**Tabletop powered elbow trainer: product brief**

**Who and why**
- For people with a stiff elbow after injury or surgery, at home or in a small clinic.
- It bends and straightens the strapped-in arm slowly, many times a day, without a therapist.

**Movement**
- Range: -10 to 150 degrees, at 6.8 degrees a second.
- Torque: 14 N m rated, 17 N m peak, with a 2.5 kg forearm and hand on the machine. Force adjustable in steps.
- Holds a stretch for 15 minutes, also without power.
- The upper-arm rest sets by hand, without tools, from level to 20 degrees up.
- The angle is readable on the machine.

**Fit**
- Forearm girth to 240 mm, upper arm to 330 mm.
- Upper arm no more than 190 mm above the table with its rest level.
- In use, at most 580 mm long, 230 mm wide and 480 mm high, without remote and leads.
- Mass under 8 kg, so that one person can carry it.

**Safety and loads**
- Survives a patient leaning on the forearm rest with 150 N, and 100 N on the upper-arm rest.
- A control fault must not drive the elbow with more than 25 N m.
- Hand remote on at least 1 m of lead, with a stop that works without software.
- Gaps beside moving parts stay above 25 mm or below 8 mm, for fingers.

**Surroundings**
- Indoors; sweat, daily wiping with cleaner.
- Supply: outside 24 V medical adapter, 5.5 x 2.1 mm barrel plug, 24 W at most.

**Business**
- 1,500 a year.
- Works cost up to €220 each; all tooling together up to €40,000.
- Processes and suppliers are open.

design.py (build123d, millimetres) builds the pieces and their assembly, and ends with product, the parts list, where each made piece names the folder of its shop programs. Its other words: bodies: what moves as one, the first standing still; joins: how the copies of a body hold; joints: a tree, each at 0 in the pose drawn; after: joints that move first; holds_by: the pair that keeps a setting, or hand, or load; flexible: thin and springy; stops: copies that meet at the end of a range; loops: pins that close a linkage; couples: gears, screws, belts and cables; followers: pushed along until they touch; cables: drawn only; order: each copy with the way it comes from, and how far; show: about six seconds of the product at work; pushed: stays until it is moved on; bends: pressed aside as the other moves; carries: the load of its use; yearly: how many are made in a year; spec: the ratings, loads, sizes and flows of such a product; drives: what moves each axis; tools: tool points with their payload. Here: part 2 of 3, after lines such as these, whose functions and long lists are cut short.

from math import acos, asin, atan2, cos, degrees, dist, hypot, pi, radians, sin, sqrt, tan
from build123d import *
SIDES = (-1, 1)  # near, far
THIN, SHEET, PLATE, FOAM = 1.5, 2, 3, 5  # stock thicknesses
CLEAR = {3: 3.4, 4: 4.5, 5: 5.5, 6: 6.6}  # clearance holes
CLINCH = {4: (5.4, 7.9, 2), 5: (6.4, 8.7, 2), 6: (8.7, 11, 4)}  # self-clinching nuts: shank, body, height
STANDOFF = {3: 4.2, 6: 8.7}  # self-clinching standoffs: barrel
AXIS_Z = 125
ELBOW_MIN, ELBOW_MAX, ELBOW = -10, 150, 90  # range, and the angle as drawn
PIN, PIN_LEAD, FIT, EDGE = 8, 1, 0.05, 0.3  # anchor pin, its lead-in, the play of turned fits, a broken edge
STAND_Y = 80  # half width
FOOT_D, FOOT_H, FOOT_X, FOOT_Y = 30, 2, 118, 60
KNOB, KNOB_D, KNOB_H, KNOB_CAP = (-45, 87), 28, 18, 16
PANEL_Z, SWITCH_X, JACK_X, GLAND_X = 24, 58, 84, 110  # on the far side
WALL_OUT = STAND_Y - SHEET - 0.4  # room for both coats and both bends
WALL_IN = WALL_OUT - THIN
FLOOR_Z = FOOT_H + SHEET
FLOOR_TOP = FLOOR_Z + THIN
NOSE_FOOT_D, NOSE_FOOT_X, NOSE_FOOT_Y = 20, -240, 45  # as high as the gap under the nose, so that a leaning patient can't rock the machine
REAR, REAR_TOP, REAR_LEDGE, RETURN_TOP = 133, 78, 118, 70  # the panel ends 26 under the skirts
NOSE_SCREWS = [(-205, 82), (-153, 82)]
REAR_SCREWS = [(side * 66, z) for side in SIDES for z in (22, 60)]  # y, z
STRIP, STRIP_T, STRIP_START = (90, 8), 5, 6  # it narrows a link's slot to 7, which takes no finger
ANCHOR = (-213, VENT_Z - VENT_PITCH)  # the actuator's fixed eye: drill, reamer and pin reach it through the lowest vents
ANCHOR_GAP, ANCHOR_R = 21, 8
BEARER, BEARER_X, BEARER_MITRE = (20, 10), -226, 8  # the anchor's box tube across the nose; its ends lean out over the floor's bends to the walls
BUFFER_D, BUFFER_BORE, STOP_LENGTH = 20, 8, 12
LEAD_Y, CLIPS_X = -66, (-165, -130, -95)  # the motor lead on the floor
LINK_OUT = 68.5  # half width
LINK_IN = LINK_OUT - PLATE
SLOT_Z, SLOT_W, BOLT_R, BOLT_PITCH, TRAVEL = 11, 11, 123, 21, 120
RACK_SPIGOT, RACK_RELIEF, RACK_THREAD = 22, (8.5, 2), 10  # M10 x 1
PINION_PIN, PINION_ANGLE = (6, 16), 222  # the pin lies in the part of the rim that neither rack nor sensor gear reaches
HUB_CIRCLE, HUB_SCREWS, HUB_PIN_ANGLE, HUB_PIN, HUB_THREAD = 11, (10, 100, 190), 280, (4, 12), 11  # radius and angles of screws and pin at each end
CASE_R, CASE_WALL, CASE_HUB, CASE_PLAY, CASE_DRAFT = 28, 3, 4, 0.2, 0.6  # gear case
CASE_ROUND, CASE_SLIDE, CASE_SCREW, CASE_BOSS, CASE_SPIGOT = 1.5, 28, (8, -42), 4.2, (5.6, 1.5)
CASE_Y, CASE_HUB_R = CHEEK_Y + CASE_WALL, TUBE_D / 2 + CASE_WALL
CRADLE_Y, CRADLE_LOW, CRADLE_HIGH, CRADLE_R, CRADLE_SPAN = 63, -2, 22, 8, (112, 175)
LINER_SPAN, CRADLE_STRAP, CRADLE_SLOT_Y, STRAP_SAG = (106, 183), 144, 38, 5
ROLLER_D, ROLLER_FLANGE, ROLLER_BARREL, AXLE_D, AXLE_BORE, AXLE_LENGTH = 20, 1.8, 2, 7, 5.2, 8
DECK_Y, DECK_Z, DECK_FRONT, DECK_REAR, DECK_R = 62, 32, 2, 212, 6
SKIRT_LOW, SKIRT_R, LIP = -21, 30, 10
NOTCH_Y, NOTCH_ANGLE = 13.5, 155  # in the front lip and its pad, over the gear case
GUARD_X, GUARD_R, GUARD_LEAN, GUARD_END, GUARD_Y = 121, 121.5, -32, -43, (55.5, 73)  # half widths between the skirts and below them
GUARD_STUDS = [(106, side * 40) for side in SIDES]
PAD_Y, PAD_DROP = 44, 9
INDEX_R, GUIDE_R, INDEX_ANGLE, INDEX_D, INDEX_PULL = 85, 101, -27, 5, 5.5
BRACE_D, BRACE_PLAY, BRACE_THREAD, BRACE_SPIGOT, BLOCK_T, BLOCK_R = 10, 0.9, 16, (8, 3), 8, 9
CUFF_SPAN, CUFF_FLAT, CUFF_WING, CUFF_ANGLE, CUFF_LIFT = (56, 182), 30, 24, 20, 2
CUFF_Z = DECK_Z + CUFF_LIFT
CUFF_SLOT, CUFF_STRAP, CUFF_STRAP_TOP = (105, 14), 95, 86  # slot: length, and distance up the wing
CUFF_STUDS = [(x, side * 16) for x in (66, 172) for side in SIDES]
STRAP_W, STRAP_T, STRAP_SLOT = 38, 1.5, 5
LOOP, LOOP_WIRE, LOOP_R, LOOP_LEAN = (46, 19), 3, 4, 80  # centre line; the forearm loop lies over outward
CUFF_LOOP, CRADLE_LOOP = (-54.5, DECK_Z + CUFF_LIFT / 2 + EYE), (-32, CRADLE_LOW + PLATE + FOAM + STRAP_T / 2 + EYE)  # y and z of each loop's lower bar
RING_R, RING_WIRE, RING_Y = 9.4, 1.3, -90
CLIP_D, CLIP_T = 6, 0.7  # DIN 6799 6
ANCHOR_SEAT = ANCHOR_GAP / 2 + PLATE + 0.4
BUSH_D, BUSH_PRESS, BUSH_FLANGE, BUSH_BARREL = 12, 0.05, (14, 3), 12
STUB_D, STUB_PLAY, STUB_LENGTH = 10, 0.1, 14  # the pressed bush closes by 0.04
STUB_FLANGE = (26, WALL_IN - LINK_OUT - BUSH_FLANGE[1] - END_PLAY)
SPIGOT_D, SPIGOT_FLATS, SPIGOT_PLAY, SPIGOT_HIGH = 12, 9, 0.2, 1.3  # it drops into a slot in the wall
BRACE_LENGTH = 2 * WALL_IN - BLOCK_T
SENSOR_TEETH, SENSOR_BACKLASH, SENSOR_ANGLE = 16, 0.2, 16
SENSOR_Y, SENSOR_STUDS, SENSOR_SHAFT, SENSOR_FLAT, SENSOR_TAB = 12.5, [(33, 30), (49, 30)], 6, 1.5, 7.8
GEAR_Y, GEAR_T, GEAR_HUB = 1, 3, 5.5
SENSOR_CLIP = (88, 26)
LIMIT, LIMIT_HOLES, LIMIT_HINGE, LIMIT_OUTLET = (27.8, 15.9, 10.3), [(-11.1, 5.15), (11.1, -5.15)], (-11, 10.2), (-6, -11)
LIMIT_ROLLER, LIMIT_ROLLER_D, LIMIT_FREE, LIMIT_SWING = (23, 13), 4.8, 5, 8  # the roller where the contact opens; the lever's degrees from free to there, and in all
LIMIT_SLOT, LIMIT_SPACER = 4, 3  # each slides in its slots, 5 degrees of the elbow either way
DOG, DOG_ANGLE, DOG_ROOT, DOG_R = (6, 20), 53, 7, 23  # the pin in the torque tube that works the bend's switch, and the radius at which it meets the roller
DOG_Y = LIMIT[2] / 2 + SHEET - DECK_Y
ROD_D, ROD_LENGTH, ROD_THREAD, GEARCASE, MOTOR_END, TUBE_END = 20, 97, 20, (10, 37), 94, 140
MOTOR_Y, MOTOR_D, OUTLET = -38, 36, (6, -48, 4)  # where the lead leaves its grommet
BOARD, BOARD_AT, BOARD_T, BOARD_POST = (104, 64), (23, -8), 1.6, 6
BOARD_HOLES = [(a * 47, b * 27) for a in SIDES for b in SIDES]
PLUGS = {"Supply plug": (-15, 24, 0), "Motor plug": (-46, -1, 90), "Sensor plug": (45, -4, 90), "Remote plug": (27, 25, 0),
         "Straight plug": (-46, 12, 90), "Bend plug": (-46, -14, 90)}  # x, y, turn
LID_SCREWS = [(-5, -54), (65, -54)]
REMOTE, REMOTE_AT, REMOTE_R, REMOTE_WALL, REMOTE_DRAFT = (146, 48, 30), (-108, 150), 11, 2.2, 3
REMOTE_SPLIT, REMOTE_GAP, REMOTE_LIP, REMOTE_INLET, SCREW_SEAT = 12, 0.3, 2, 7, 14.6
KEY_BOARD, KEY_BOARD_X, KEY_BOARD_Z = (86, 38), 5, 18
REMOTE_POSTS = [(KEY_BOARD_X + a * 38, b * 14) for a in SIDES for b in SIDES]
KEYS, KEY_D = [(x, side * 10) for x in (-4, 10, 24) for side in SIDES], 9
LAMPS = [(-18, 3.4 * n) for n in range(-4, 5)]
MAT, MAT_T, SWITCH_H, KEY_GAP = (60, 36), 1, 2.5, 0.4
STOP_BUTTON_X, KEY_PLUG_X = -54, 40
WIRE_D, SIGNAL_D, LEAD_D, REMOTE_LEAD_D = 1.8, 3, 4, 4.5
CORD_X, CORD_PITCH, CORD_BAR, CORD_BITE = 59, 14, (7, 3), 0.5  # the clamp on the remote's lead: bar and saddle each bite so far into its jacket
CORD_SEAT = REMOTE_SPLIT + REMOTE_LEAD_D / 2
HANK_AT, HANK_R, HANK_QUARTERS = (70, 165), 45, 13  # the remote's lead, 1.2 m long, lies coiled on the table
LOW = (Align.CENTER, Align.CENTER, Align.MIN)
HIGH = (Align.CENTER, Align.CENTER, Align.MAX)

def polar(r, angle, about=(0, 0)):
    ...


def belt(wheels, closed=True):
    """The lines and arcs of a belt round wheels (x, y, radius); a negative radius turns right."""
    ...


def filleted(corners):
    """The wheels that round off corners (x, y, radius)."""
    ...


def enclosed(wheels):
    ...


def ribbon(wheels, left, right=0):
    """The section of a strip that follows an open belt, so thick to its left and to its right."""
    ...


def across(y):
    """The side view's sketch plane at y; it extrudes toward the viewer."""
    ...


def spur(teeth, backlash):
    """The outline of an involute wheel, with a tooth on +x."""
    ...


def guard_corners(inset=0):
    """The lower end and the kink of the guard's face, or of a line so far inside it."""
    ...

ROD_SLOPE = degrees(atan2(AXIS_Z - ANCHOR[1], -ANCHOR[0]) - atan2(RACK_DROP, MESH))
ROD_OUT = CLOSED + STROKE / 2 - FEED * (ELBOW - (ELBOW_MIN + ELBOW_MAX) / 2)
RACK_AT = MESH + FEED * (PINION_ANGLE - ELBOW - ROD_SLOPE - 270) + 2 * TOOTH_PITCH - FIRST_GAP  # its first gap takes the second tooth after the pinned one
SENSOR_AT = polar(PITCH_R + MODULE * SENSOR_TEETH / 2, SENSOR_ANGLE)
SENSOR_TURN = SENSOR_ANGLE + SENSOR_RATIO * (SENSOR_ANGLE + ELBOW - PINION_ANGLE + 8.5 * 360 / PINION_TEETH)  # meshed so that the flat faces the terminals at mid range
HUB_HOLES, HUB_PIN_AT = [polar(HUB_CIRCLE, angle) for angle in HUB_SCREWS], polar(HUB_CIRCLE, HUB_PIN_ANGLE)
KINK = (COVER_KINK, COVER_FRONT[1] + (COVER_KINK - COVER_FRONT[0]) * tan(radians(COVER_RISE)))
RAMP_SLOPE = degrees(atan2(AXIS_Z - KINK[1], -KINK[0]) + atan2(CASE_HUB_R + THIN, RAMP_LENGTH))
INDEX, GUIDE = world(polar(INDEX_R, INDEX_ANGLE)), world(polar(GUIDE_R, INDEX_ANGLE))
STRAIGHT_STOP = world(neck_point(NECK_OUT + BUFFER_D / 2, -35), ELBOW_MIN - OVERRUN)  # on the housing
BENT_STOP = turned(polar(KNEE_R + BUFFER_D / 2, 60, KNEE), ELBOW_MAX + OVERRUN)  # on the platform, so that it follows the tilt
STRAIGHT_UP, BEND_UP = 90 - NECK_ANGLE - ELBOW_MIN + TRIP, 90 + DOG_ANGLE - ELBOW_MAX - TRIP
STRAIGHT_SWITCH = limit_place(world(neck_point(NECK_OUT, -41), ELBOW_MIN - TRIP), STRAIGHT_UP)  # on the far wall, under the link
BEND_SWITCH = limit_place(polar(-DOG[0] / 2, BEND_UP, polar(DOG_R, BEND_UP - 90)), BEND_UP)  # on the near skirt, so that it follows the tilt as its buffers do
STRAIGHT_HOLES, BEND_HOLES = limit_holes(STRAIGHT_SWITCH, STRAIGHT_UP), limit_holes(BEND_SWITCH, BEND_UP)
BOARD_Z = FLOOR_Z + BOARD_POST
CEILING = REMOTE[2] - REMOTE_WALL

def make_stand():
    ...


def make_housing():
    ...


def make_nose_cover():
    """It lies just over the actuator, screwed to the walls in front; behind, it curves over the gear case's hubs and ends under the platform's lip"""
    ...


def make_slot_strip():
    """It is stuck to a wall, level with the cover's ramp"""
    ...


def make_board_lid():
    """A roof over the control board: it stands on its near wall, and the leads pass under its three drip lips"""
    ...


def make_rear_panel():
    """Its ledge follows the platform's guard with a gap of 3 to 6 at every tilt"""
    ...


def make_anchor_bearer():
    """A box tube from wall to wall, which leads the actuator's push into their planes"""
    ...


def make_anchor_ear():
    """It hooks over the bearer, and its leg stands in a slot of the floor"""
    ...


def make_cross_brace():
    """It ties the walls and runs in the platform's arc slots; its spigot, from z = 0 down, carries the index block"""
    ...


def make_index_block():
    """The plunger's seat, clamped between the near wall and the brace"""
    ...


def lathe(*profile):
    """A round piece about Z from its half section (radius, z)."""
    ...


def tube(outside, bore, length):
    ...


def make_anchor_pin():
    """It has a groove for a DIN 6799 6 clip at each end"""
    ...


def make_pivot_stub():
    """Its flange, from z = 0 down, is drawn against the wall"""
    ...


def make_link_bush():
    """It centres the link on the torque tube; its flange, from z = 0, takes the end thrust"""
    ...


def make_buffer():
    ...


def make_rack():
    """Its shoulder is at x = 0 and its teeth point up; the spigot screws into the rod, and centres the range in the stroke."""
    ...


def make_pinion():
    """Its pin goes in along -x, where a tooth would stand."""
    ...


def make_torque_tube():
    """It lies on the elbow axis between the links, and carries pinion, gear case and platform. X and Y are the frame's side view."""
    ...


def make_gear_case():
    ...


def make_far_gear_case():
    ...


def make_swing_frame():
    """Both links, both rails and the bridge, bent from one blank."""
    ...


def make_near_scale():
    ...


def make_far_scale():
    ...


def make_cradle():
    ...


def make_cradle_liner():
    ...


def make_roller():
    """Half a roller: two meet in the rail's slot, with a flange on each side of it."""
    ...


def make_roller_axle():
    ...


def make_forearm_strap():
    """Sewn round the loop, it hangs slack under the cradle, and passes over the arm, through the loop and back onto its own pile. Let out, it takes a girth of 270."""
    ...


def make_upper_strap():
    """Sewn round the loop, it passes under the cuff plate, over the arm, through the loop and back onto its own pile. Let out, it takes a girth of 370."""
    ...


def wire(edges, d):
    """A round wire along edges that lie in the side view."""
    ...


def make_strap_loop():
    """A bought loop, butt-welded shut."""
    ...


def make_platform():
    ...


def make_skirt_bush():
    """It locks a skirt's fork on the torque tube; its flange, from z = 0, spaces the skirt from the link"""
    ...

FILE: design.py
def make_guard():
    """It hangs under the deck and tilts with it, and so shuts the drive's bay at every setting"""
    (end, kink), top, (narrow, wide) = guard_corners(), DECK_Z - SHEET, GUARD_Y
    with BuildPart() as guard:
        with BuildSketch(Plane.XZ):
            add(ribbon(filleted([(*end, 0), (*kink, 2 * SHEET), (GUARD_X, top, 2 * SHEET), (GUARD_STUDS[0][0] - 8, top, 0)]), SHEET))
        extrude(amount=wide, both=True)
        with BuildSketch(Plane.YZ):
            with Locations(*[(side * (narrow + wide), SKIRT_LOW - 3) for side in SIDES]):
                RectangleRounded(2 * wide, 2 * DECK_Z, 1, align=(Align.CENTER, Align.MIN))
        extrude(amount=GUARD_X, mode=Mode.SUBTRACT)
        with Locations(*[(x, y, top) for x, y in GUARD_STUDS]):
            Hole(CLEAR[4] / 2, SHEET)
    return guard.part


def pad(start, edge, way):
    with BuildPart() as foam:
        with BuildSketch(Plane.XZ):
            add(ribbon(filleted([(edge, DECK_Z - PAD_DROP, 0), (edge, DECK_Z, DECK_R), (start, DECK_Z, 0)][::way]), FOAM))
        extrude(amount=PAD_Y, both=True)
    return foam.part


def make_front_pad():
    blank, bend = pad(CUFF_SPAN[0] - 0.5, DECK_FRONT, 1), (DECK_FRONT + DECK_R, DECK_Z - DECK_R)
    with BuildPart() as foam:
        add(blank)
        with BuildSketch(Plane.XZ):
            Polygon(bend, polar(CASE_R, NOTCH_ANGLE, bend), (bend[0] - CASE_R, 0), (bend[0], 0), align=None)
        extrude(amount=NOTCH_Y, both=True, mode=Mode.SUBTRACT)
    return foam.part


def make_rear_pad():
    return pad(CUFF_SPAN[1] + 0.5, DECK_REAR - SHEET, -1)


def trough(above, thickness):
    """A layer of the cuff, so far above the plate's underside, with a strap slot in each wing."""
    tip, middle = polar(CUFF_WING, CUFF_ANGLE, (CUFF_FLAT, CUFF_Z)), sum(CUFF_SPAN) / 2
    wheels = filleted([(-tip[0], tip[1], 0), (-CUFF_FLAT, CUFF_Z, 14), (CUFF_FLAT, CUFF_Z, 14), (*tip, 0)])
    with BuildPart() as layer:
        with BuildSketch(Plane.YZ.offset(CUFF_SPAN[0])):
            add(ribbon(wheels, above + thickness, -above))
        extrude(amount=CUFF_SPAN[1] - CUFF_SPAN[0])
        fillet([e for e in layer.edges().filter_by(GeomType.LINE) if abs(e.length - thickness) < 0.01 and abs(e.center().Y) > CUFF_FLAT + 10], 4)
        for side in SIDES:
            with BuildSketch(Pos(middle, side * CUFF_FLAT, CUFF_Z) * Rot(side * CUFF_ANGLE, 0, 0)):
                with Locations((0, side * CUFF_SLOT[1])):
                    SlotOverall(CUFF_SLOT[0], STRAP_SLOT)
            extrude(amount=PLATE + FOAM, mode=Mode.SUBTRACT)
    return layer.part


def make_cuff_plate():
    blank = trough(0, PLATE)
    with BuildPart() as plate:
        add(blank)
        with Locations(*[(x, y, CUFF_Z) for x, y in CUFF_STUDS]):
            Hole(4 / 2)
    return plate.part


def make_cuff_liner():
    return trough(PLATE, FOAM)


def make_sensor_bracket():
    top, (front, y), (back, _) = DECK_Z - SHEET, *SENSOR_STUDS
    with BuildPart() as bracket:
        with BuildSketch(Plane.YZ.offset(front - 7)):
            add(ribbon(filleted([(y + 7, top, 0), (SENSOR_Y, top, 2 * THIN), (SENSOR_Y, top - 6, 0)]), THIN))
        extrude(amount=back - front + 14)
        with BuildSketch(across(SENSOR_Y + THIN)):
            add(enclosed([(front - 7, top - 5, 0), (*SENSOR_AT, 13), (back + 7, top - 5, 0)]))
            with Locations(SENSOR_AT):  # bush M7 and tab of a 16 mm potentiometer
                Circle(7.2 / 2, mode=Mode.SUBTRACT)
            with Locations(polar(SENSOR_TAB, 0, SENSOR_AT)):
                Circle(3 / 2, mode=Mode.SUBTRACT)
        extrude(amount=THIN)
        with Locations(*[(x, y, top) for x, y in SENSOR_STUDS]):
            Hole(CLEAR[4] / 2, THIN)
    return bracket.part


def d_section(d):
    with BuildSketch() as section:
        Circle(d / 2)
        with Locations((SENSOR_FLAT + (d - SENSOR_SHAFT) / 2, 0)):
            Rectangle(d, d, align=(Align.MIN, Align.CENTER), mode=Mode.SUBTRACT)
    return section.sketch


def make_sensor_gear():
    """It runs in the pinion and is pressed on the potentiometer's shaft"""
    teeth, bore = spur(SENSOR_TEETH, SENSOR_BACKLASH), d_section(SENSOR_SHAFT - 0.025)
    with BuildPart() as gear:
        extrude(teeth, amount=GEAR_T)
        with BuildSketch():
            Circle(5.3)
        extrude(amount=GEAR_HUB, taper=1)
        extrude(bore, amount=GEAR_HUB, mode=Mode.SUBTRACT)
    return gear.part


# ---------------------------------------------------------------- boards and remote

def board(size, holes, d):
    with BuildPart() as laminate:
        with BuildSketch():
            RectangleRounded(*size, 2)
            with Locations(*holes):
                Circle(d / 2, mode=Mode.SUBTRACT)
        extrude(amount=BOARD_T)
    return laminate.part


def make_control_board():
    blank = board(BOARD, BOARD_HOLES, 3.2)
    with BuildPart() as laminate:
        add(blank)
        with Locations(PLUGS["Supply plug"][:2]), GridLocations(3.96, 0, 2, 1):  # JST VH posts
            Hole(1.7 / 2)
    return laminate.part


def make_key_board():
    return board(KEY_BOARD, [(x - KEY_BOARD_X, y) for x, y in REMOTE_POSTS], 3.2)


def remote_body(rim, crown, inset=0):
    """The drafted body of a shell from its rim to its crown, or with an inset the room inside it."""
    way = 1 if crown > rim else -1
    with BuildPart() as body:
        with BuildSketch(Plane.XY.offset(rim)):
            RectangleRounded(REMOTE[0] - 2 * inset, REMOTE[1] - 2 * inset, REMOTE_R - inset)
        extrude(amount=abs(crown - rim) - inset, dir=(0, 0, way), taper=REMOTE_DRAFT)
        fillet(body.faces().sort_by(Axis.Z)[::way][-1].edges(), 4 - inset)
    return body.part


def lower_outside():
    return remote_body(REMOTE_SPLIT, 0)


def screw_wells():
    return [Solid.make_cone(3.4, 3.1, SCREW_SEAT, Plane((x, y, 0))) for x, y in REMOTE_POSTS]


def upper_outside():
    return remote_body(REMOTE_SPLIT + REMOTE_GAP, REMOTE[2])


def inlet():
    return Solid.make_cylinder(REMOTE_INLET / 2, 8, Plane.YZ.offset(REMOTE[0] / 2 - 5).shift_origin((REMOTE[0] / 2 - 5, 0, REMOTE_SPLIT)))


def roots(shell, level):
    """The edges where a shell's posts stand on its wall."""
    return [edge for edge in shell.edges().filter_by(GeomType.CIRCLE) if edge.is_closed and abs(edge.arc_center.Z - level) < 0.01]


def make_remote_base():
    skin, room = lower_outside(), remote_body(REMOTE_SPLIT, 0, REMOTE_WALL)
    with BuildPart() as base:
        add(skin)
        add(room, mode=Mode.SUBTRACT)
        with BuildSketch(Plane.XY.offset(REMOTE_SPLIT)):  # lip
            RectangleRounded(REMOTE[0] - 2.5, REMOTE[1] - 2.5, REMOTE_R - 1.25)
            RectangleRounded(REMOTE[0] - 2 * REMOTE_WALL, REMOTE[1] - 2 * REMOTE_WALL, REMOTE_R - REMOTE_WALL, mode=Mode.SUBTRACT)
            with Locations((REMOTE[0] / 2, 0)):
                Rectangle(10, REMOTE_INLET + 6, mode=Mode.SUBTRACT)
        extrude(amount=REMOTE_LIP)
        with Locations(*[(x, y, 1) for x, y in REMOTE_POSTS]):
            Cone(4.9, 4.5, KEY_BOARD_Z - 1, align=LOW)
        with Locations((CORD_X, 0, 1)), GridLocations(0, CORD_PITCH, 1, 2):  # bosses for the cord clamp
            Cone(3.1, 2.9, CORD_SEAT - 1, align=LOW)
        fillet(roots(base, REMOTE_WALL), 0.6)
        with BuildSketch(Plane.XY.offset(1)):  # its saddle
            with Locations((CORD_X, 0)):
                Rectangle(1.6, CORD_PITCH - 4)
        extrude(amount=CORD_SEAT - REMOTE_LEAD_D + CORD_BITE - 1, taper=1)
        with Locations((CORD_X, 0, CORD_SEAT)), GridLocations(0, CORD_PITCH, 1, 2):
            Cone(1.13, 1.22, CORD_SEAT - REMOTE_WALL - 0.5, align=HIGH, mode=Mode.SUBTRACT)
        add(screw_wells(), mode=Mode.SUBTRACT)
        with Locations(*REMOTE_POSTS):
            Hole(3.2 / 2)
        add(inlet(), mode=Mode.SUBTRACT)
    return base.part


def make_remote_top():
    rim, seat = REMOTE_SPLIT + REMOTE_GAP, KEY_BOARD_Z + BOARD_T
    skin, room = upper_outside(), remote_body(rim, REMOTE[2], REMOTE_WALL)
    with BuildPart() as top:
        add(skin)
        add(room, mode=Mode.SUBTRACT)
        with BuildSketch(Plane.XY.offset(rim)):  # rebate for the lip
            RectangleRounded(REMOTE[0] - 2.2, REMOTE[1] - 2.2, REMOTE_R - 1.1)
        extrude(amount=REMOTE_LIP, mode=Mode.SUBTRACT)
        with Locations(*[(x, y, seat) for x, y in REMOTE_POSTS]):
            Cone(2.85, 3, CEILING - seat + 0.5, align=LOW)
        fillet(roots(top, CEILING), 0.6)
        with Locations(*[(x, y, seat) for x, y in REMOTE_POSTS]):
            Cone(1.22, 1.13, CEILING - seat + 0.6, align=LOW, mode=Mode.SUBTRACT)
        with BuildSketch(Plane.XY.offset(CEILING)):
            with Locations(*KEYS):
                Circle(KEY_D / 2 + 0.3)
            with Locations(*LAMPS):
                Circle(1.8 / 2)
            with Locations((STOP_BUTTON_X, 0)):
                Circle(12.2 / 2)
        extrude(amount=REMOTE_WALL, mode=Mode.SUBTRACT)
        add(inlet(), mode=Mode.SUBTRACT)
    return top.part


def make_keypad():
    """A clear mat, its top at z = 0: it stands on the board, presses the switches and spreads the lamps' light."""
    stand = CEILING - KEY_BOARD_Z - BOARD_T
    with BuildPart() as keypad:
        with BuildSketch():
            with Locations((KEY_BOARD_X, 0)):
                RectangleRounded(*MAT, 3)
        extrude(amount=-stand)
        with BuildSketch(Plane.XY.offset(-MAT_T)):
            with Locations((KEY_BOARD_X, 0)):
                RectangleRounded(MAT[0] - 3, MAT[1] - 3, 1.5)
        extrude(amount=-stand, mode=Mode.SUBTRACT)
        with Locations(*KEYS):
            Cylinder(KEY_D / 2, REMOTE_WALL + 1.5, align=LOW)
            Cylinder(2, stand - SWITCH_H - KEY_GAP, align=HIGH)
        fillet(keypad.edges().group_by(Axis.Z)[-1], 1)
    return keypad.part


# ---------------------------------------------------------------- bought parts

def button_screw(d, length):
    """ISO 7380"""
    head, high, key = {3: (5.7, 1.65, 2), 4: (7.6, 2.2, 2.5), 5: (9.5, 2.75, 3), 6: (10.5, 3.3, 4)}[d]
    with BuildPart() as screw:
        with BuildSketch(Plane.XZ):
            with BuildLine():
                Polyline((0.6 * key, high), (0, high), (0, -length), (0.4 * d, -length), (d / 2, 0.1 * d - length), (d / 2, 0), (head / 2, 0), (head / 2, 0.15 * high))
                RadiusArc((0.6 * key, high), (head / 2, 0.15 * high), 0.6 * head)
            make_face()
        revolve(axis=Axis.Z)
        with BuildSketch(Plane.XY.offset(high)):
            RegularPolygon(key / 2, 6, major_radius=False)
        extrude(amount=-0.6 * high, mode=Mode.SUBTRACT)
    return screw.part


def flanged_screw(length):
    """ISO 7380-2 M5"""
    blank = button_screw(5, length)
    with BuildPart() as screw:
        add(blank)
        Cylinder(11.8 / 2, 1, align=LOW)
        fillet(screw.edges().filter_by(GeomType.CIRCLE).group_by(SortBy.RADIUS)[-1].sort_by(Axis.Z)[-1], 0.5)
    return screw.part


def spring_pin(d, length):
    """ISO 8752, as it sits in its hole; its slit is left out"""
    bore = 0.3 * d
    return lathe((bore, 0), (bore, -length), (0.45 * d, -length), (d / 2, 0.8 - length), (d / 2, -0.8), (0.45 * d, 0))


def nut(d, flats, high, collar=0):
    with BuildPart() as piece:
        with BuildSketch():
            RegularPolygon(flats / 2, 6, major_radius=False)
        extrude(amount=high)
        if collar:
            Cylinder(0.45 * flats, high + collar, align=LOW)
        Hole(d / 2)
    return piece.part


def clinch_nut(d):
    shank, body, high = CLINCH[d]
    return lathe((d / 2, -0.9), (shank / 2, -0.9), (shank / 2, 0), (body / 2, 0), (body / 2, high), (d / 2, high))


def stud(length):
    return lathe((0, 0), (2, 0), (2, length - 0.5), (1.5, length), (0, length))


def make_e_clip():
    with BuildPart() as clip:
        with BuildSketch():
            Circle(CLIP_D)
            Circle(CLIP_D / 2, mode=Mode.SUBTRACT)
            Polygon((0, 0), polar(12, -40), polar(12, 40), align=None, mode=Mode.SUBTRACT)
        extrude(amount=CLIP_T)
    return clip.part


def make_foot(d=FOOT_D, high=FOOT_H):
    return lathe((0, 0), (0, -high), (0.42 * d, -high), (d / 2, 0))


def make_star_knob():
    with BuildPart() as knob:
        with BuildSketch(Plane.XY.offset(8)):
            add(enclosed([(*polar(*((KNOB_D / 2 - 3.5, 30 + 30 * n), (KNOB_D / 2 + 1.5, 30 + 30 * n))[n % 2]), (3.5, -4.5)[n % 2]) for n in range(12)]))
        extrude(amount=KNOB_H - 8)
        fillet(knob.edges().group_by(Axis.Z)[-1], 2)
        with BuildSketch(Plane.XZ):  # domed cap
            with BuildLine():
                Polyline((0, KNOB_H + 0.8), (0, KNOB_H), (KNOB_CAP / 2, KNOB_H))
                TangentArc((0, KNOB_H + 0.8), (KNOB_CAP / 2, KNOB_H), tangent=(1, 0))
            make_face()
        revolve(axis=Axis.Z)
        with BuildSketch(Plane.XY.offset(KNOB_H)):  # its seam
            Circle(KNOB_CAP / 2 + 0.3)
            Circle(KNOB_CAP / 2, mode=Mode.SUBTRACT)
        extrude(amount=-0.5, mode=Mode.SUBTRACT)
        Cone(7, 8, 8, align=LOW)
        Cylinder(6 / 2, 10, align=HIGH)
    return knob.part


def make_plunger_body():
    with BuildPart() as body:
        with BuildSketch():
            RegularPolygon(11 / 2, 6, major_radius=False)
        extrude(amount=6)
        Cylinder(8 / 2, WALL_OUT - DECK_Y - 1, align=HIGH)
        Hole((INDEX_D + FIT) / 2)
    return body.part


def make_plunger_pin():
    eye, tip = -RING_Y - WALL_OUT, DECK_Y - WALL_OUT - 4.5
    blank = lathe((0, tip), (INDEX_D / 2 - 0.5, tip), (INDEX_D / 2, tip + 0.5), (INDEX_D / 2, 6), (4, 6), (4, eye - 4), (3, eye - 3), (3, eye + 2), (2, eye + 3), (0, eye + 3))
    with BuildPart() as pin:
        add(blank)
        with Locations(Plane.YZ), Locations((0, eye)):
            Hole(2.8 / 2)
    return pin.part


def make_pull_ring():
    with BuildPart() as ring:
        Torus(RING_R, RING_WIRE / 2, rotation=(90, 0, 0))
    return ring.part


def make_tab_clip():
    """The body of a 19 mm binder clip, hanging from its handles' top at z = 0."""
    with BuildPart() as clip:
        with BuildSketch(Plane.YZ):
            add(ribbon(filleted([(-0.4, -14.5, 0), (-4.6, -24, 0.8), (4.6, -24, 0.8), (0.4, -14.5, 0)]), 0.3))
        extrude(amount=19 / 2, both=True)
    return clip.part


def make_tab_handles():
    handle = wire(belt([(4.8, -15, 0), (4.6, -7.5, -2), (0, -3.6, 3.6), (-4.6, -7.5, -2), (-4.8, -15, 0)], False), 0.9)
    with BuildPart() as handles:
        with Locations(*[Pos(0, side * 0.5, 0) * Rot(side * 2.6, 0, 0) for side in SIDES]):
            add(handle)
        Box(1, 1, 0.5)
    return handles.part


def make_actuator_case():
    """Gearcase, motor and tube of the bought push rod."""
    back, front = GEARCASE
    with BuildPart() as case:
        with BuildSketch(Plane.XZ):  # fixed eye
            add(enclosed([(back, -ANCHOR_R, 0), (back, ANCHOR_R, 0), (0, 0, ANCHOR_R)]))
        extrude(amount=ROD_D / 2, both=True)
        for start, stop, inset in ((back, back + 17, 0), (back + 17, back + 17.6, 0.4), (back + 17.6, back + 21, 0), (back + 21, back + 21.6, 0.4), (back + 21.6, front, 0)):
            with BuildSketch(Plane.YZ.offset(start)):  # cover, gasket, middle plate, gasket, front casting
                add(enclosed([(MOTOR_Y, 0, 19.5 - inset), (11, -11.5, 8 - inset), (11, 11.5, 8 - inset)]))
            extrude(amount=stop - start)
        with BuildSketch(Plane.YZ.offset(back)):  # the cover's screws
            with Locations(*[(y, side * 14) for y in (MOTOR_Y + 8, -17) for side in SIDES]):
                Circle(2.7)
        extrude(amount=-1.8)
        with BuildSketch(across(OUTLET[1])):  # elbow grommet
            with Locations((OUTLET[0] + 0.5, OUTLET[2])):
                Circle(4)
        extrude(amount=-14)
        for start, stop, d in ((front, front + 6, MOTOR_D), (front + 6, MOTOR_END - 5, MOTOR_D - 1), (MOTOR_END - 5, MOTOR_END, MOTOR_D), (MOTOR_END, MOTOR_END + 3, 12)):
            with BuildSketch(Plane.YZ.offset(start)):  # motor: flange, can, end bell, bearing cup
                with Locations((MOTOR_Y, 0)):
                    Circle(d / 2)
            extrude(amount=stop - start)
        for start, stop, grow in ((front, front + 8, 1.5), (front + 8, TUBE_END - 9, 0), (TUBE_END - 9, TUBE_END, 0.7)):
            with BuildSketch(Plane.YZ.offset(start)):  # tube: socket, extrusion, cap with the wiper
                Rectangle(34 + 2 * grow, 29 + 2 * grow)
                chamfer(vertices(), 6)
            extrude(amount=stop - start)
        with BuildSketch(Plane.YZ.offset(TUBE_END)):
            Circle((ROD_D + 0.1) / 2)
        extrude(amount=front + 10 - TUBE_END, mode=Mode.SUBTRACT)
        with Locations(Plane.XZ):
            Hole(PIN / 2)
    return case.part


def make_actuator_rod():
    """Its end face, tapped M10 x 1, is at the origin."""
    with BuildPart() as rod:
        with BuildSketch(Plane.YZ):
            Circle(ROD_D / 2)
        extrude(amount=-ROD_LENGTH)
        chamfer(rod.edges().sort_by(Axis.X)[-1], 1)
        with Locations(Plane.YZ):
            Hole(RACK_THREAD / 2, ROD_THREAD)
    return rod.part


def make_sensor_body():
    """A 16 mm potentiometer: its seat at z = 0, the bush toward -z, the terminals toward +x."""
    with BuildPart() as body:
        Cylinder(17 / 2, 9.5, align=LOW)
        Cylinder(7 / 2, 7, align=HIGH)
        with Locations((SENSOR_TAB, 0)):
            Cylinder(1.2, 2, align=HIGH)
        with Locations((9, 0, 2)):
            Box(8, 15, 1.6, align=LOW)
        with Locations((15, 0, 2.6)), GridLocations(0, 5, 1, 3):
            Box(6, 1.4, 0.4, align=LOW)
        with Locations((0, 0, 3)):
            Cylinder((SENSOR_SHAFT + FIT) / 2, 10, align=HIGH, mode=Mode.SUBTRACT)
            Cylinder(6.2, 2.2, mode=Mode.SUBTRACT)
    return body.part


def make_sensor_shaft():
    flat = d_section(SENSOR_SHAFT)
    with BuildPart() as shaft:
        extrude(flat, amount=GEAR_HUB)
        extrude(flat, amount=-2)
        with Locations((0, 0, GEAR_HUB)):
            Cylinder(SENSOR_SHAFT / 2, SENSOR_Y + THIN + 3 - GEAR_Y - GEAR_HUB, align=LOW)
        with Locations((0, 0, SENSOR_Y + THIN + 3 - GEAR_Y)):  # wiper disc
            Cylinder(6, 2)
    return shaft.part


def make_gear_retainer():
    """A rim with six sprung teeth, which are drawn a little into the shaft."""
    flat = d_section(SENSOR_SHAFT - 0.08)
    with BuildPart() as retainer:
        Cylinder(15 / 2, 1.3, align=HIGH)
        with Locations((0, 0, -0.25)):
            Cylinder(15 / 2 - 0.25, 1.3, align=HIGH, mode=Mode.SUBTRACT)
        with BuildSketch():
            add(flat)
            with PolarLocations(3, 6, 30):
                Rectangle(5.5, 0.8)
        extrude(amount=-1.3, mode=Mode.SUBTRACT)
    return retainer.part


def make_limit_switch():
    """It lies on its side, from z = 0; the lever's hinge is toward +y and the lead leaves toward -y."""
    long, high, thick = LIMIT
    with BuildPart() as body:
        with BuildSketch():
            RectangleRounded(long, high, 2.8)
            with Locations((LIMIT_HINGE[0], high / 2)):
                SlotCenterToCenter(2 * LIMIT_HINGE[1] - high, 3.6, rotation=90)
            with Locations(*LIMIT_HOLES):
                Circle(3.1 / 2, mode=Mode.SUBTRACT)
        extrude(amount=thick)
        with Locations((LIMIT_HINGE[0], high / 2, thick / 2)):  # fork
            Box(6, 6, 4.6, align=(Align.CENTER, Align.MIN, Align.CENTER), mode=Mode.SUBTRACT)
        with Locations((*LIMIT_HINGE, 0)):
            Cylinder(1.5 / 2, thick, align=LOW)
        with Locations((-5, high / 2, thick / 2)):  # boot over the plunger
            Cylinder(2, 2.6, rotation=(90, 0, 0))
        with Locations((*LIMIT_OUTLET, thick / 2)):  # potted outlet
            Box(12, -LIMIT_OUTLET[1], thick - 2, align=(Align.CENTER, Align.MIN, Align.CENTER))
    return body.part


def make_limit_lever():
    """Lever and roller as one, standing free"""
    reach = (LIMIT_ROLLER[0] - LIMIT_HINGE[0], LIMIT_ROLLER[1] - LIMIT_HINGE[1])
    way = degrees(atan2(reach[1], reach[0])) + LIMIT_FREE
    with BuildPart() as lever:
        with BuildSketch(Plane.XY.offset(LIMIT[2] / 2)):
            with Locations(Pos(*LIMIT_HINGE) * Rot(0, 0, way)):
                Circle(1.4)
                Rectangle(hypot(*reach), 0.5, align=(Align.MIN, Align.CENTER))
                Circle(1.6 / 2, mode=Mode.SUBTRACT)
            with Locations(polar(hypot(*reach), way, LIMIT_HINGE)):
                Circle(LIMIT_ROLLER_D / 2)
        extrude(amount=4.3 / 2, both=True)
    return lever.part


def make_power_switch():
    with BuildPart() as switch:
        Box(21, 15, 2, align=LOW)
        Box(19, 12.7, 11, align=HIGH)
        with GridLocations(7, 0, 2, 1):
            Box(0.8, 4.8, 17, align=HIGH)
        with BuildSketch(Plane.XZ):
            Polygon((-8.3, 2), (8.3, 2), (8.3, 5), (-8.3, 3), align=None)
        extrude(amount=5, both=True)
    return switch.part


def make_supply_socket():
    """For a 5.5 x 2.1 barrel plug."""
    return lathe((0, -13), (3.25, -13), (3.25, -8), (4, -8), (4, 0), (5, 0), (5, 2), (2.9, 2), (2.9, -7), (1, -7), (1, 0), (0, 0))


def make_gland():
    body, flats = lathe((2.3, -8), (6, -8), (6, 5.5), (8.35, 5.5), (8.35, 16), (6, 22), (2.3, 22)), nut(12, 15, 3.5)
    with BuildPart() as gland:
        add([body, flats])
    return gland.part


def make_strain_relief():
    """Its groove, from z = 0 down, sits in the remote's wall."""
    wall = REMOTE_WALL + 0.3
    return lathe((2.25, -wall - 2), (5, -wall - 2), (5, -wall), (REMOTE_INLET / 2, -wall), (REMOTE_INLET / 2, 0), (5, 0), (5, 2), (3, 16), (2.25, 16))


def make_cord_clamp():
    """A bar with three teeth, which point down from z = 0."""
    wide, thick = CORD_BAR
    with BuildPart() as bar:
        with BuildSketch():
            SlotCenterToCenter(CORD_PITCH, wide, rotation=90)
            with GridLocations(0, CORD_PITCH, 1, 2):
                Circle(3.1 / 2, mode=Mode.SUBTRACT)
        extrude(amount=thick)
        with BuildSketch(Plane.XZ):
            with GridLocations(2.4, 0, 3, 1):
                Polygon((-0.6, 0), (0, -CORD_BITE), (0.6, 0), align=None)
        extrude(amount=(CORD_PITCH - wide) / 2, both=True)
    return bar.part


def make_stop_button():
    body = lathe((0, -13), (6, -13), (6, 0), (7.5, 0), (7.5, 2), (5, 2), (5, 5), (9, 5), (9, 7), (6, 9), (0, 9.5))
    with BuildPart() as button:
        add(body)
        with GridLocations(0, 5, 1, 2):
            Box(2.8, 0.5, 17, align=HIGH)
    return button.part


def plug(ways, pitch, deep, high):
    """A JST header with its keyed plug in it."""
    long = (ways - 1) * pitch + 2 * pitch
    with BuildPart() as piece:
        Box(long, deep, 0.7 * high, align=LOW)
        Box(long - 1.4, deep - 1.6, high, align=LOW)
        with Locations((0, -deep / 2, 0.2 * high)), GridLocations(long - 3.5, 0, 2, 1):
            Box(1, 1, 0.8 * high, align=(Align.CENTER, Align.MIN, Align.MIN))
    return piece.part


def make_lead_clip():
    with BuildPart() as clip:
        Box(14, 14, 1, align=LOW)
        with BuildSketch(Plane.YZ):
            add(ribbon(filleted([(-2.2, 0.5, 0), (-2.2, 1.2 + LEAD_D, 1.9), (2.2, 1.2 + LEAD_D, 1.9), (2.2, 2.5, 0)]), 1))
        extrude(amount=4, both=True)
    return clip.part


def tapping_screw(length):
    """ST 2.9"""
    return lathe((0, -length), (0.3, -length), (1.45, 2.3 - length), (1.45, 0), (2.75, 0), (2.75, 1.4), (1.8, 2.4), (0, 2.4))


# ---------------------------------------------------------------- places

def outward(side, point, y):
    """At a point of the side view, y from the middle, with +z pointing out of that side."""
    return Pos(point[0], side * y, point[1]) * Rot(-90 * side, 0, 0)


def inward(side, point, y):
    return Pos(point[0], side * y, point[1]) * Rot(90 * side, 0, 0)


DOWN = Rot(180, 0, 0)
DECK = Pos(0, 0, AXIS_Z)
ARM = DECK * Rot(0, ELBOW, 0)
CASE = Pos(ANCHOR[0], 0, ANCHOR[1]) * Rot(0, -ROD_SLOPE, 0)
HANDSET = Pos(*REMOTE_AT)
GEARBOX = DECK * Rot(0, -ROD_SLOPE, 0)
PINION = ARM * Rot(0, -PINION_ANGLE, 0)
GEAR = DECK * outward(1, SENSOR_AT, GEAR_Y) * Rot(0, 0, -SENSOR_TURN)
SENSOR = DECK * outward(1, SENSOR_AT, SENSOR_Y + THIN)
RING = Pos(INDEX[0], RING_Y, INDEX[1] - 0.08 - RING_R) * Rot(0, 0, -12)
TAB = RING * Pos(0, 0, 1.7 - RING_R) * Rot(0, 0, 45)
STRAIGHT_Y = WALL_IN - LIMIT_SPACER - LIMIT[2]
LIMITS = [inward(-1, STRAIGHT_SWITCH, -STRAIGHT_Y) * Rot(0, 0, -90 - STRAIGHT_UP), DECK * inward(-1, BEND_SWITCH, DECK_Y - SHEET) * Rot(0, 0, -90 - BEND_UP)]
STRIP_AT = polar(STRIP_START + STRIP[0] / 2, RAMP_SLOPE, polar(THIN, RAMP_SLOPE - 90, KINK))
BOLTS = [(side, (-BOLT_R - n * BOLT_PITCH, SLOT_Z)) for side in SIDES for n in (0, 1)]
LINK_MID = LINK_OUT - PLATE / 2

ON_BOARD = {name: Pos(BOARD_AT[0] + x, BOARD_AT[1] + y, BOARD_Z + BOARD_T) * Rot(0, 0, turn) for name, (x, y, turn) in PLUGS.items()}

if __name__ == "__main__":
    m6x20, m6x10, m5x14, m4x12, m4x6, m3x6 = (button_screw(*size) for size in ((6, 20), (6, 10), (5, 14), (4, 12), (4, 6), (3, 6)))
    clinch_m6, clinch_m5, clinch_m4, thin_m5, lock_m4 = clinch_nut(6), clinch_nut(5), clinch_nut(4), nut(5, 8, 2.5), nut(4, 7, 3.2, 1.8)
    washer, stop_pin, post, cuff_spacer = tube(12, 6.4, 1.6), tube(STANDOFF[6], 6, STOP_LENGTH), tube(STANDOFF[3], 3, BOARD_POST), tube(10, 4.3, CUFF_LIFT)
    stub, bush, skirt_bush, buffer, roller, axle, loop = make_pivot_stub(), make_link_bush(), make_skirt_bush(), make_buffer(), make_roller(), make_roller_axle(), make_strap_loop()
    ear, strip, nose_screw, hub_pin, long_stud, short_stud = make_anchor_ear(), make_slot_strip(), flanged_screw(6), spring_pin(*HUB_PIN), stud(15), stud(12)
    e_clip, foot, nose_foot, knob, lead_clip, case_screw, gear_screw = make_e_clip(), make_foot(), make_foot(NOSE_FOOT_D, FLOOR_Z), make_star_knob(), make_lead_clip(), tapping_screw(13), tapping_screw(19)
    limit_switch, limit_lever, limit_spacer, m3x20, lock_m3 = make_limit_switch(), make_limit_lever(), tube(7, 3.2, LIMIT_SPACER), button_screw(3, 20), nut(3, 5.5, 2.4, 1.6)
    assembly = Compound(children=[
        make_housing(),  # Housing-1
        make_stand(),  # Stand-1
        make_nose_cover(),  # Nose cover-1
        *[inward(side, STRIP_AT, WALL_IN) * Rot(0, 0, side * RAMP_SLOPE) * strip for side in SIDES],  # Slot strip
        make_rear_panel(),  # Rear panel-1
        make_board_lid(),  # Board lid-1
        Pos(BEARER_X, 0, FLOOR_TOP + BEARER[1] / 2) * make_anchor_bearer(),  # Anchor bearer-1
        *[Pos(0, (side * (ANCHOR_GAP + PLATE) + PLATE) / 2, 0) * ear for side in SIDES],  # Anchor ear
        outward(1, GUIDE, BLOCK_T - WALL_IN) * make_cross_brace(),  # Cross brace-1
        Pos(0, BLOCK_T - WALL_IN, 0) * make_index_block(),  # Index block-1
        *[Pos(a * FOOT_X, b * FOOT_Y, FOOT_H) * foot for a in SIDES for b in SIDES],  # Foot
        *[Pos(NOSE_FOOT_X, side * NOSE_FOOT_Y, FLOOR_Z) * nose_foot for side in SIDES],  # Nose foot
        *[outward(side, (0, AXIS_Z), WALL_IN) * stub for side in SIDES],  # Pivot stub
        *[outward(side, (0, AXIS_Z), STAND_Y + 1.6) * m6x20 for side in SIDES],  # Pivot screw
        outward(-1, GUIDE, WALL_OUT) * m6x20,  # Near brace screw-1
        outward(1, GUIDE, WALL_OUT) * m6x10,  # Far brace screw-1
        *[outward(side, at, WALL_OUT) * nose_screw for side in SIDES for at in NOSE_SCREWS],  # Nose screw
        *[outward(side, at, STAND_Y) * washer for side in SIDES for at in ((0, AXIS_Z), KNOB)],  # Washer
        *[outward(side, KNOB, STAND_Y + 1.6) * knob for side in SIDES],  # Star knob
        *[inward(side, KNOB, WALL_IN) * clinch_m6 for side in SIDES],  # Wall nut
        *[inward(side, at, WALL_IN - 0.1 - THIN) * clinch_m5 for side in SIDES for at in NOSE_SCREWS],  # Cover nut
        *[Pos(REAR - THIN, y, z) * Rot(0, -90, 0) * clinch_m4 for y, z in REAR_SCREWS],  # Panel nut
        *[Pos(REAR + SHEET, y, z) * Rot(0, 90, 0) * m4x6 for y, z in REAR_SCREWS],  # Panel screw
        *[Pos(x, y, FLOOR_TOP + THIN) * clinch_m4 for x, y in LID_SCREWS],  # Panel nut
        *[Pos(x, y, FLOOR_Z) * DOWN * m4x6 for x, y in LID_SCREWS],  # Panel screw
        *[inward(side, STRAIGHT_STOP, WALL_OUT) * stop_pin for side in SIDES],  # Stop pin
        *[DECK * outward(side, BENT_STOP, DECK_Y - SHEET) * stop_pin for side in SIDES],  # Stop pin
        *[inward(side, STRAIGHT_STOP, WALL_IN) * buffer for side in SIDES],  # Buffer
        *[DECK * outward(side, BENT_STOP, DECK_Y) * buffer for side in SIDES],  # Buffer
        outward(1, ANCHOR, 0) * make_anchor_pin(),  # Anchor pin-1
        *[outward(side, ANCHOR, ANCHOR_SEAT + 0.05) * Rot(0, 0, 90 * side) * e_clip for side in SIDES],  # Anchor clip
        CASE * make_actuator_case(),  # Actuator case-1
        CASE * Pos(ROD_OUT, 0, 0) * make_actuator_rod(),  # Actuator rod-1
        CASE * Pos(ROD_OUT, 0, 0) * Rot(0, 90, 0) * nut(RACK_THREAD, 16, 5),  # Rack nut-1
        CASE * Pos(RACK_AT, 0, 0) * make_rack(),  # Rack-1
        GEARBOX * outward(-1, (0, 0), 0) * make_gear_case(),  # Gear case-1
        GEARBOX * Rot(0, 0, 180) * outward(-1, (0, 0), 0) * make_far_gear_case(),  # Far gear case-1
        *[GEARBOX * outward(side, (-side * CASE_SCREW[0], CASE_SCREW[1]), CASE_Y) * gear_screw for side in SIDES],  # Gear screw
        ARM * outward(-1, (0, 0), 0) * make_torque_tube(),  # Torque tube-1
        PINION * outward(-1, (0, 0), 0) * make_pinion(),  # Pinion-1
        PINION * Pos(BUSH_D / 2 + PINION_PIN[1], 0, 0) * Rot(0, 90, 0) * spring_pin(*PINION_PIN),  # Pinion pin-1
        ARM * Rot(0, -DOG_ANGLE, 0) * Pos(DOG_ROOT + DOG[1], DOG_Y, 0) * Rot(0, 90, 0) * spring_pin(*DOG),  # Switch dog-1
        *[place * limit_switch for place in LIMITS],  # Limit switch
        *[place * limit_lever for place in LIMITS],  # Switch lever
        *[inward(1, at, WALL_IN) * limit_spacer for at in STRAIGHT_HOLES],  # Switch spacer
        *[outward(1, at, WALL_OUT) * m3x20 for at in STRAIGHT_HOLES],  # Switch screw
        *[DECK * outward(-1, at, DECK_Y) * m3x20 for at in BEND_HOLES],  # Switch screw
        *[inward(1, at, STRAIGHT_Y) * lock_m3 for at in STRAIGHT_HOLES],  # Switch nut
        *[DECK * inward(-1, at, DECK_Y - SHEET - LIMIT[2]) * lock_m3 for at in BEND_HOLES],  # Switch nut
        ARM * make_swing_frame(),  # Swing frame-1
        ARM * Pos(0, -LINK_OUT, 0) * make_near_scale(),  # Near scale-1
        ARM * Pos(0, LINK_OUT, 0) * make_far_scale(),  # Far scale-1
        *[ARM * outward(side, (0, 0), LINK_OUT) * bush for side in SIDES],  # Link bush
        *[ARM * outward(side, HUB_PIN_AT, LINK_OUT) * hub_pin for side in SIDES],  # Hub pin
        *[ARM * outward(side, at, LINK_OUT) * m4x12 for side in SIDES for at in HUB_HOLES],  # Hub screw
        ARM * make_cradle(),  # Cradle-1
        ARM * make_cradle_liner(),  # Cradle liner-1
        ARM * Pos(-CRADLE_STRAP, 0, 0) * make_forearm_strap(),  # Forearm strap-1
        ARM * Pos(-CRADLE_STRAP, *CRADLE_LOOP) * Rot(LOOP_LEAN, 0, 0) * loop,  # Strap loop-1
        *[ARM * inward(side, at, LINK_MID - ROLLER_BARREL) * roller for side, at in BOLTS],  # Roller
        *[ARM * outward(side, at, LINK_MID + ROLLER_BARREL) * roller for side, at in BOLTS],  # Roller
        *[ARM * outward(side, at, CRADLE_Y) * axle for side, at in BOLTS],  # Roller axle
        *[ARM * outward(side, at, CRADLE_Y + AXLE_LENGTH) * m5x14 for side, at in BOLTS],  # Cradle screw
        *[ARM * inward(side, at, CRADLE_Y - PLATE) * thin_m5 for side, at in BOLTS],  # Cradle nut
        DECK * make_platform(),  # Platform-1
        *[DECK * outward(side, (0, 0), DECK_Y) * skirt_bush for side in SIDES],  # Skirt bush
        DECK * make_guard(),  # Guard-1
        DECK * make_front_pad(),  # Front pad-1
        DECK * make_rear_pad(),  # Rear pad-1
        DECK * make_cuff_plate(),  # Cuff plate-1
        DECK * make_cuff_liner(),  # Cuff liner-1
        DECK * Pos(CUFF_STRAP, 0, 0) * make_upper_strap(),  # Upper strap-1
        DECK * Pos(CUFF_STRAP, *CUFF_LOOP) * loop,  # Strap loop-2
        *[DECK * Pos(x, y, CUFF_Z + PLATE) * DOWN * long_stud for x, y in CUFF_STUDS],  # Cuff stud
        *[DECK * Pos(x, y, DECK_Z) * DOWN * short_stud for x, y in SENSOR_STUDS],  # Sensor stud
        *[DECK * Pos(x, y, DECK_Z) * DOWN * short_stud for x, y in GUARD_STUDS],  # Guard stud
        *[DECK * Pos(x, y, DECK_Z) * cuff_spacer for x, y in CUFF_STUDS],  # Cuff spacer
        *[DECK * Pos(x, y, DECK_Z - SHEET) * DOWN * lock_m4 for x, y in CUFF_STUDS],  # Stud nut
        *[DECK * Pos(x, y, DECK_Z - SHEET - THIN) * DOWN * lock_m4 for x, y in SENSOR_STUDS],  # Stud nut
        *[DECK * Pos(x, y, DECK_Z - 2 * SHEET) * DOWN * lock_m4 for x, y in GUARD_STUDS],  # Stud nut
        DECK * make_sensor_bracket(),  # Sensor bracket-1
        SENSOR * make_sensor_body(),  # Angle potentiometer-1
        GEAR * make_sensor_shaft(),  # Potentiometer shaft-1
        DECK * inward(1, SENSOR_AT, SENSOR_Y) * nut(7, 10, 2),  # Potentiometer nut-1
        GEAR * make_sensor_gear(),  # Sensor gear-1
        GEAR * make_gear_retainer(),  # Gear retainer-1
        outward(-1, INDEX, WALL_OUT) * make_plunger_body(),  # Index plunger-1
        outward(-1, INDEX, WALL_OUT) * make_plunger_pin(),  # Index pin-1
        RING * make_pull_ring(),  # Pull ring-1
        TAB * make_tab_clip(),  # Binder clip-1
        TAB * make_tab_handles(),  # Clip handles-1
        Pos(*BOARD_AT, BOARD_Z) * make_control_board(),  # Control board-1
        *[Pos(*BOARD_AT) * Pos(x, y, FLOOR_Z) * post for x, y in BOARD_HOLES],  # Board post
        *[Pos(*BOARD_AT) * Pos(x, y, BOARD_Z + BOARD_T) * m3x6 for x, y in BOARD_HOLES],  # Board screw
        ON_BOARD["Supply plug"] * plug(2, 3.96, 8.5, 16),  # Supply plug-1
        ON_BOARD["Motor plug"] * plug(2, 2.5, 5.75, 10),  # Motor plug-1
        ON_BOARD["Sensor plug"] * plug(3, 2.5, 5.75, 10),  # Sensor plug-1
        ON_BOARD["Remote plug"] * plug(7, 2.5, 5.75, 10),  # Remote plug-1
        ON_BOARD["Straight plug"] * plug(2, 2, 4.5, 8),  # Straight plug-1
        ON_BOARD["Bend plug"] * plug(3, 2, 4.5, 8),  # Bend plug-1
        *[Pos(x, LEAD_Y, FLOOR_TOP) * lead_clip for x in CLIPS_X],  # Lead clip
        DECK * Pos(*SENSOR_CLIP, DECK_Z - SHEET) * DOWN * lead_clip,  # Lead clip-4
        outward(1, (SWITCH_X, PANEL_Z), WALL_OUT) * make_power_switch(),  # Power switch-1
        outward(1, (JACK_X, PANEL_Z), WALL_OUT) * make_supply_socket(),  # Supply socket-1
        inward(1, (JACK_X, PANEL_Z), WALL_IN) * nut(8, 13, 4),  # Socket nut-1
        outward(1, (GLAND_X, PANEL_Z), WALL_OUT) * make_gland(),  # Gland-1
        inward(1, (GLAND_X, PANEL_Z), WALL_IN) * nut(12, 18, 6),  # Gland nut-1
        HANDSET * make_remote_base(),  # Remote base-1
        HANDSET * make_remote_top(),  # Remote top-1
        HANDSET * Pos(0, 0, CEILING) * make_keypad(),  # Keypad-1
        HANDSET * Pos(KEY_BOARD_X, 0, KEY_BOARD_Z) * make_key_board(),  # Key board-1
        HANDSET * Pos(KEY_PLUG_X, 0, KEY_BOARD_Z) * DOWN * Rot(0, 0, 90) * plug(5, 2, 4.5, 8),  # Key plug-1
        HANDSET * Pos(STOP_BUTTON_X, 0, REMOTE[2]) * make_stop_button(),  # Stop button-1
        HANDSET * Pos(STOP_BUTTON_X, 0, CEILING) * DOWN * nut(12, 14, 3),  # Button nut-1
        HANDSET * Pos(REMOTE[0] / 2, 0, REMOTE_SPLIT) * Rot(0, 90, 0) * make_strain_relief(),  # Strain relief-1
        *[HANDSET * Pos(x, y, SCREW_SEAT) * DOWN * case_screw for x, y in REMOTE_POSTS],  # Case screw
        HANDSET * Pos(CORD_X, 0, CORD_SEAT) * make_cord_clamp(),  # Cord clamp-1
        *[HANDSET * Pos(CORD_X, side * CORD_PITCH / 2, CORD_SEAT + CORD_BAR[1]) * case_screw for side in SIDES],  # Case screw
    ])


def copies(name, count, first=1):
    return [f"{name}-{n}" for n in range(first, first + count)]


def made(name, material, finish, **more):
    return {name: {"folder": name.lower().replace(" ", "_"), "material": material, "finish": finish, **more}}


def thread(d, pitch, start, stop, male=False):
    return {"male": male, "d": d, "pitch": pitch, "from": list(start), "to": list(stop)}


def put(*names, way=None, travel=30, **more):
    """A step of the order; a name may be a list of copies."""
    listed = [one for name in names for one in ([name] if isinstance(name, str) else name)]
    return {"put": listed, **({"from": list(way), "travel": travel} if way else {}), **more}


def point(place, *at):
    return [round(v, 2) for v in (place * Pos(*at)).position]


def aim(place, *way):
    return [round(v, 3) for v in (place * Pos(*way)).position - place.position]


def pair(first, second, join):
    """Joins between one copy, or each of a list, and each of a list."""
    return [[one, other, join] for one, other in zip([first] * len(second) if isinstance(first, str) else first, second)]


UP, BELOW, NEAR, FAR, AHEAD, BEHIND = (0, 0, 1), (0, 0, -1), (0, -1, 0), (0, 1, 0), (-1, 0, 0), (1, 0, 0)
ALONG_ROD = list((CASE * Pos(1, 0, 0)).position - CASE.position)
WHITE, BLUE, GREY = "#ececee paint", "#1e9be6 foam", "#b4b4bc fabric"
ACTUATOR = ("linear actuator 24 V 32 W, 1500 N at 1.35 A, holds 2500 N at rest, 3 mm/s, stroke 70 mm, IP54, rod end tapped M10x1, "
            "brushed motor with suppressor, spur gearbox, self-locking lead screw, two limit switches")
LIMIT_SWITCH = "sealed miniature limit switch with roller lever and lead, normally closed, 30 V 5 A, IP67"
PLUNGER = "spring index plunger M8, pin 5 mm, with pull ring"
POTENTIOMETER = "rotary potentiometer 16 mm, 10 k, 0.1 W, 300 degrees, conductive plastic track, with D shaft 6 x 15"


def lead(d, colour, *through):
    return {"d": d, "finish": f"{colour} rubber", "through": [list(stop) for stop in through]}


def at_plug(name, along=0, above=0):
    """The mouth of a plug on the control board, so far along its row of contacts."""
    return point(ON_BOARD[name], along, 0, {"Supply plug": 16, "Straight plug": 8, "Bend plug": 8}.get(name, 10) + above)


def base(at, way=None):
    return ["base", list(at), list(way)] if way else ["base", list(at)]


def in_remote(at, way):
    return base(point(HANDSET, *at), way)


SWITCH_TAB, JACK_TAB, JACKET_END = WALL_OUT - 17, WALL_OUT - 13, CORD_X - 6
CABLES = [
    lead(WIRE_D, "red", base((JACK_X - 1.5, JACK_TAB, PANEL_Z), NEAR), base((JACK_X - 11, SWITCH_TAB - 10, PANEL_Z), AHEAD), base((SWITCH_X + 3.5, SWITCH_TAB, PANEL_Z), FAR)),
    lead(WIRE_D, "red", base((SWITCH_X - 3.5, SWITCH_TAB, PANEL_Z), NEAR), base((30, 49, 24), AHEAD), base((7, 36, 26), (-0.1, -0.95, 0.3)), base((6, 23, 35), NEAR), base(at_plug("Supply plug", -2), BELOW)),
    lead(WIRE_D, "black", base((JACK_X + 1.5, JACK_TAB, PANEL_Z), NEAR), base((72, 46, 14), AHEAD), base((30, 45, 17), AHEAD), base((11, 36, 25), (-0.2, -0.9, 0.4)), base((10, 23, 35), NEAR),
         base(at_plug("Supply plug", 2), BELOW)),
    lead(LEAD_D, "black", base(at_plug("Motor plug"), UP), base((-35, -9, 33.5), AHEAD), base((-49, -11, 24), (-0.55, -0.2, -0.8)), base((-68, -40, 10), (-0.35, -0.95, 0)),
         *[base((x, LEAD_Y, FLOOR_TOP + 1.1 + LEAD_D / 2), AHEAD) for x in CLIPS_X[::-1]], base((-192, LEAD_Y - 2, 16), (-0.8, 0, 0.6)), base(point(CASE, *OUTLET), FAR)),
    lead(SIGNAL_D, "grey", ["platform", point(SENSOR, 18, 0, 2.8), BEHIND], ["platform", [*SENSOR_CLIP, AXIS_Z + DECK_Z - SHEET - 3], BEHIND],
         ["platform", [109, 34, AXIS_Z + 2], BELOW], base((75, 44, 104), (-0.95, 0, -0.3)), base((30, 46, 78), BELOW), base((62, 43, 32), (0.25, -0.25, -0.95)), base((66, 26, 19), NEAR),
         base((68, -2, 32), NEAR), base(at_plug("Sensor plug"), BELOW)),
    lead(SIGNAL_D, "grey", base(point(LIMITS[0], *LIMIT_OUTLET, LIMIT[2] / 2), aim(LIMITS[0], 0, -1, 0)), base((-58, 52, 14), (-0.3, -0.95, 0)), base((-62, 20, 14), NEAR), base((-47, 5, 23), (0.75, -0.2, 0.6)),
         base((-33, 4, 30), BEHIND), base(at_plug("Straight plug"), BELOW)),
    lead(SIGNAL_D, "grey", ["platform", point(LIMITS[1], *LIMIT_OUTLET, LIMIT[2] / 2), aim(LIMITS[1], 0, -1, 0)], base((-76, -48, 60), (-0.5, 0.2, -0.85)), base((-74, -30, 27), (0.55, 0.45, -0.7)),
         base((-47, -22, 24), (0.9, 0, 0.4)), base((-33, -22, 30), BEHIND), base(at_plug("Bend plug"), BELOW)),
    lead(REMOTE_LEAD_D, "black", base(at_plug("Remote plug"), UP), base((64, 18, 35), BEHIND), base((87, 24, 26), (0.85, 0.4, -0.3)), base((GLAND_X, WALL_OUT - 16, PANEL_Z), FAR), base((GLAND_X, WALL_OUT + 24, PANEL_Z), FAR),
         *[base((*polar(HANK_R, 90 * n, HANK_AT), REMOTE_LEAD_D * (0.5 + n / 4)), (*polar(1, 90 * n + 90), 0)) for n in range(HANK_QUARTERS + 1)],
         in_remote((REMOTE[0] / 2 + 20, 0, REMOTE_SPLIT), AHEAD), in_remote((JACKET_END, 0, REMOTE_SPLIT), AHEAD)),
    *[lead(0.9, "grey", in_remote((JACKET_END, 0.3 * n, REMOTE_SPLIT - 1), AHEAD), in_remote((KEY_PLUG_X + 4, 2 * n, 5.5), AHEAD), in_remote((KEY_PLUG_X, 2 * n, KEY_BOARD_Z - 8), UP)) for n in range(-2, 3)],
    *[lead(1.2, "red", in_remote((JACKET_END, side, REMOTE_SPLIT), AHEAD), in_remote((KEY_PLUG_X, side * 7.5, 9), AHEAD), in_remote((STOP_BUTTON_X + 7, side * 2.5, 6), AHEAD),
           in_remote((STOP_BUTTON_X, side * 2.5, REMOTE[2] - 17), UP)) for side in SIDES],
]

product = {
    "name": "Powered elbow rehabilitation trainer",
    "yearly": 1500,
    "pieces": {
        **made("Housing", "steel DC01", WHITE),
        **made("Stand", "steel DC01", WHITE),
        **made("Nose cover", "aluminium 5052-H32", WHITE),
        **made("Slot strip", "ABS", "white plastic"),
        **made("Rear panel", "aluminium 5052-H32", WHITE),
        **made("Board lid", "aluminium 5052-H32", "aluminium"),
        **made("Platform", "steel DC01", WHITE),  # with lines for 10 and 20 degrees printed on the near skirt, read against the wall's top edge
        **made("Swing frame", "mild steel S235", WHITE),
        **made("Anchor bearer", "mild steel S235", WHITE),
        **made("Anchor ear", "mild steel S235", WHITE),
        **made("Guard", "aluminium 5052-H32", WHITE),
        **made("Cross brace", "free-cutting steel 11SMnPb30", "zinc steel",
               threads=[thread(6, 1, (0, 0, end), (0, 0, end + way * BRACE_THREAD)) for end, way in ((-BRACE_SPIGOT[1], 1), (BRACE_LENGTH, -1))]),
        **made("Index block", "mild steel S235", "zinc steel", threads=[thread(8, 1.25, (INDEX[0], -BLOCK_T, INDEX[1]), (INDEX[0], 0, INDEX[1]))]),
        **made("Sensor bracket", "steel DC01", "zinc steel"),
        **made("Cradle", "aluminium 5052-H32", WHITE),
        **made("Cuff plate", "aluminium 5052-H32", WHITE),
        **made("Near scale", "PC", "#1583d6 plastic"),  # with numerals printed every 30 degrees
        **made("Far scale", "PC", "#1583d6 plastic"),  # with numerals printed every 30 degrees
        **made("Pivot stub", "free-cutting steel 11SMnPb30", "nickel", threads=[thread(6, 1, (0, 0, SPIGOT_HIGH), (0, 0, -STUB_FLANGE[1] - STUB_LENGTH))]),
        **made("Link bush", "phosphor bronze", "bronze"),
        **made("Skirt bush", "acetal (POM)", "white plastic"),
        **made("Torque tube", "aluminium 6061-T6", "aluminium", threads=[thread(4, 0.7, (*at, side * LINK_IN), (*at, side * (LINK_IN - HUB_THREAD))) for side in SIDES for at in HUB_HOLES]),
        **made("Pinion", "steel C45", "blackened steel"),
        **made("Rack", "steel C45", "blackened steel", threads=[thread(RACK_THREAD, 1, (-RACK_SPIGOT, 0, 0), (-RACK_RELIEF[1], 0, 0), True)]),
        **made("Gear case", "acetal (POM)", "white plastic"),
        **made("Far gear case", "acetal (POM)", "white plastic"),
        **made("Anchor pin", "alloy steel 42CrMo4", "blackened steel"),
        **made("Roller axle", "brass C360", "brass"),
        **made("Roller", "acetal (POM)", "white plastic"),
        **made("Sensor gear", "acetal (POM)", "black plastic"),
        **made("Buffer", "rubber EPDM", "light grey rubber"),
        **made("Front pad", "foam", BLUE),
        **made("Rear pad", "foam", BLUE),
        **made("Cuff liner", "foam", BLUE),
        **made("Cradle liner", "foam", BLUE),
        **made("Upper strap", "fabric", GREY),
        **made("Forearm strap", "fabric", GREY),
        **made("Control board", "FR4", "green"),
        **made("Key board", "FR4", "green"),
        **made("Remote base", "ABS", "white plastic"),
        **made("Remote top", "ABS", "white plastic"),
        **made("Keypad", "silicone", "#9fd0f0 plastic"),
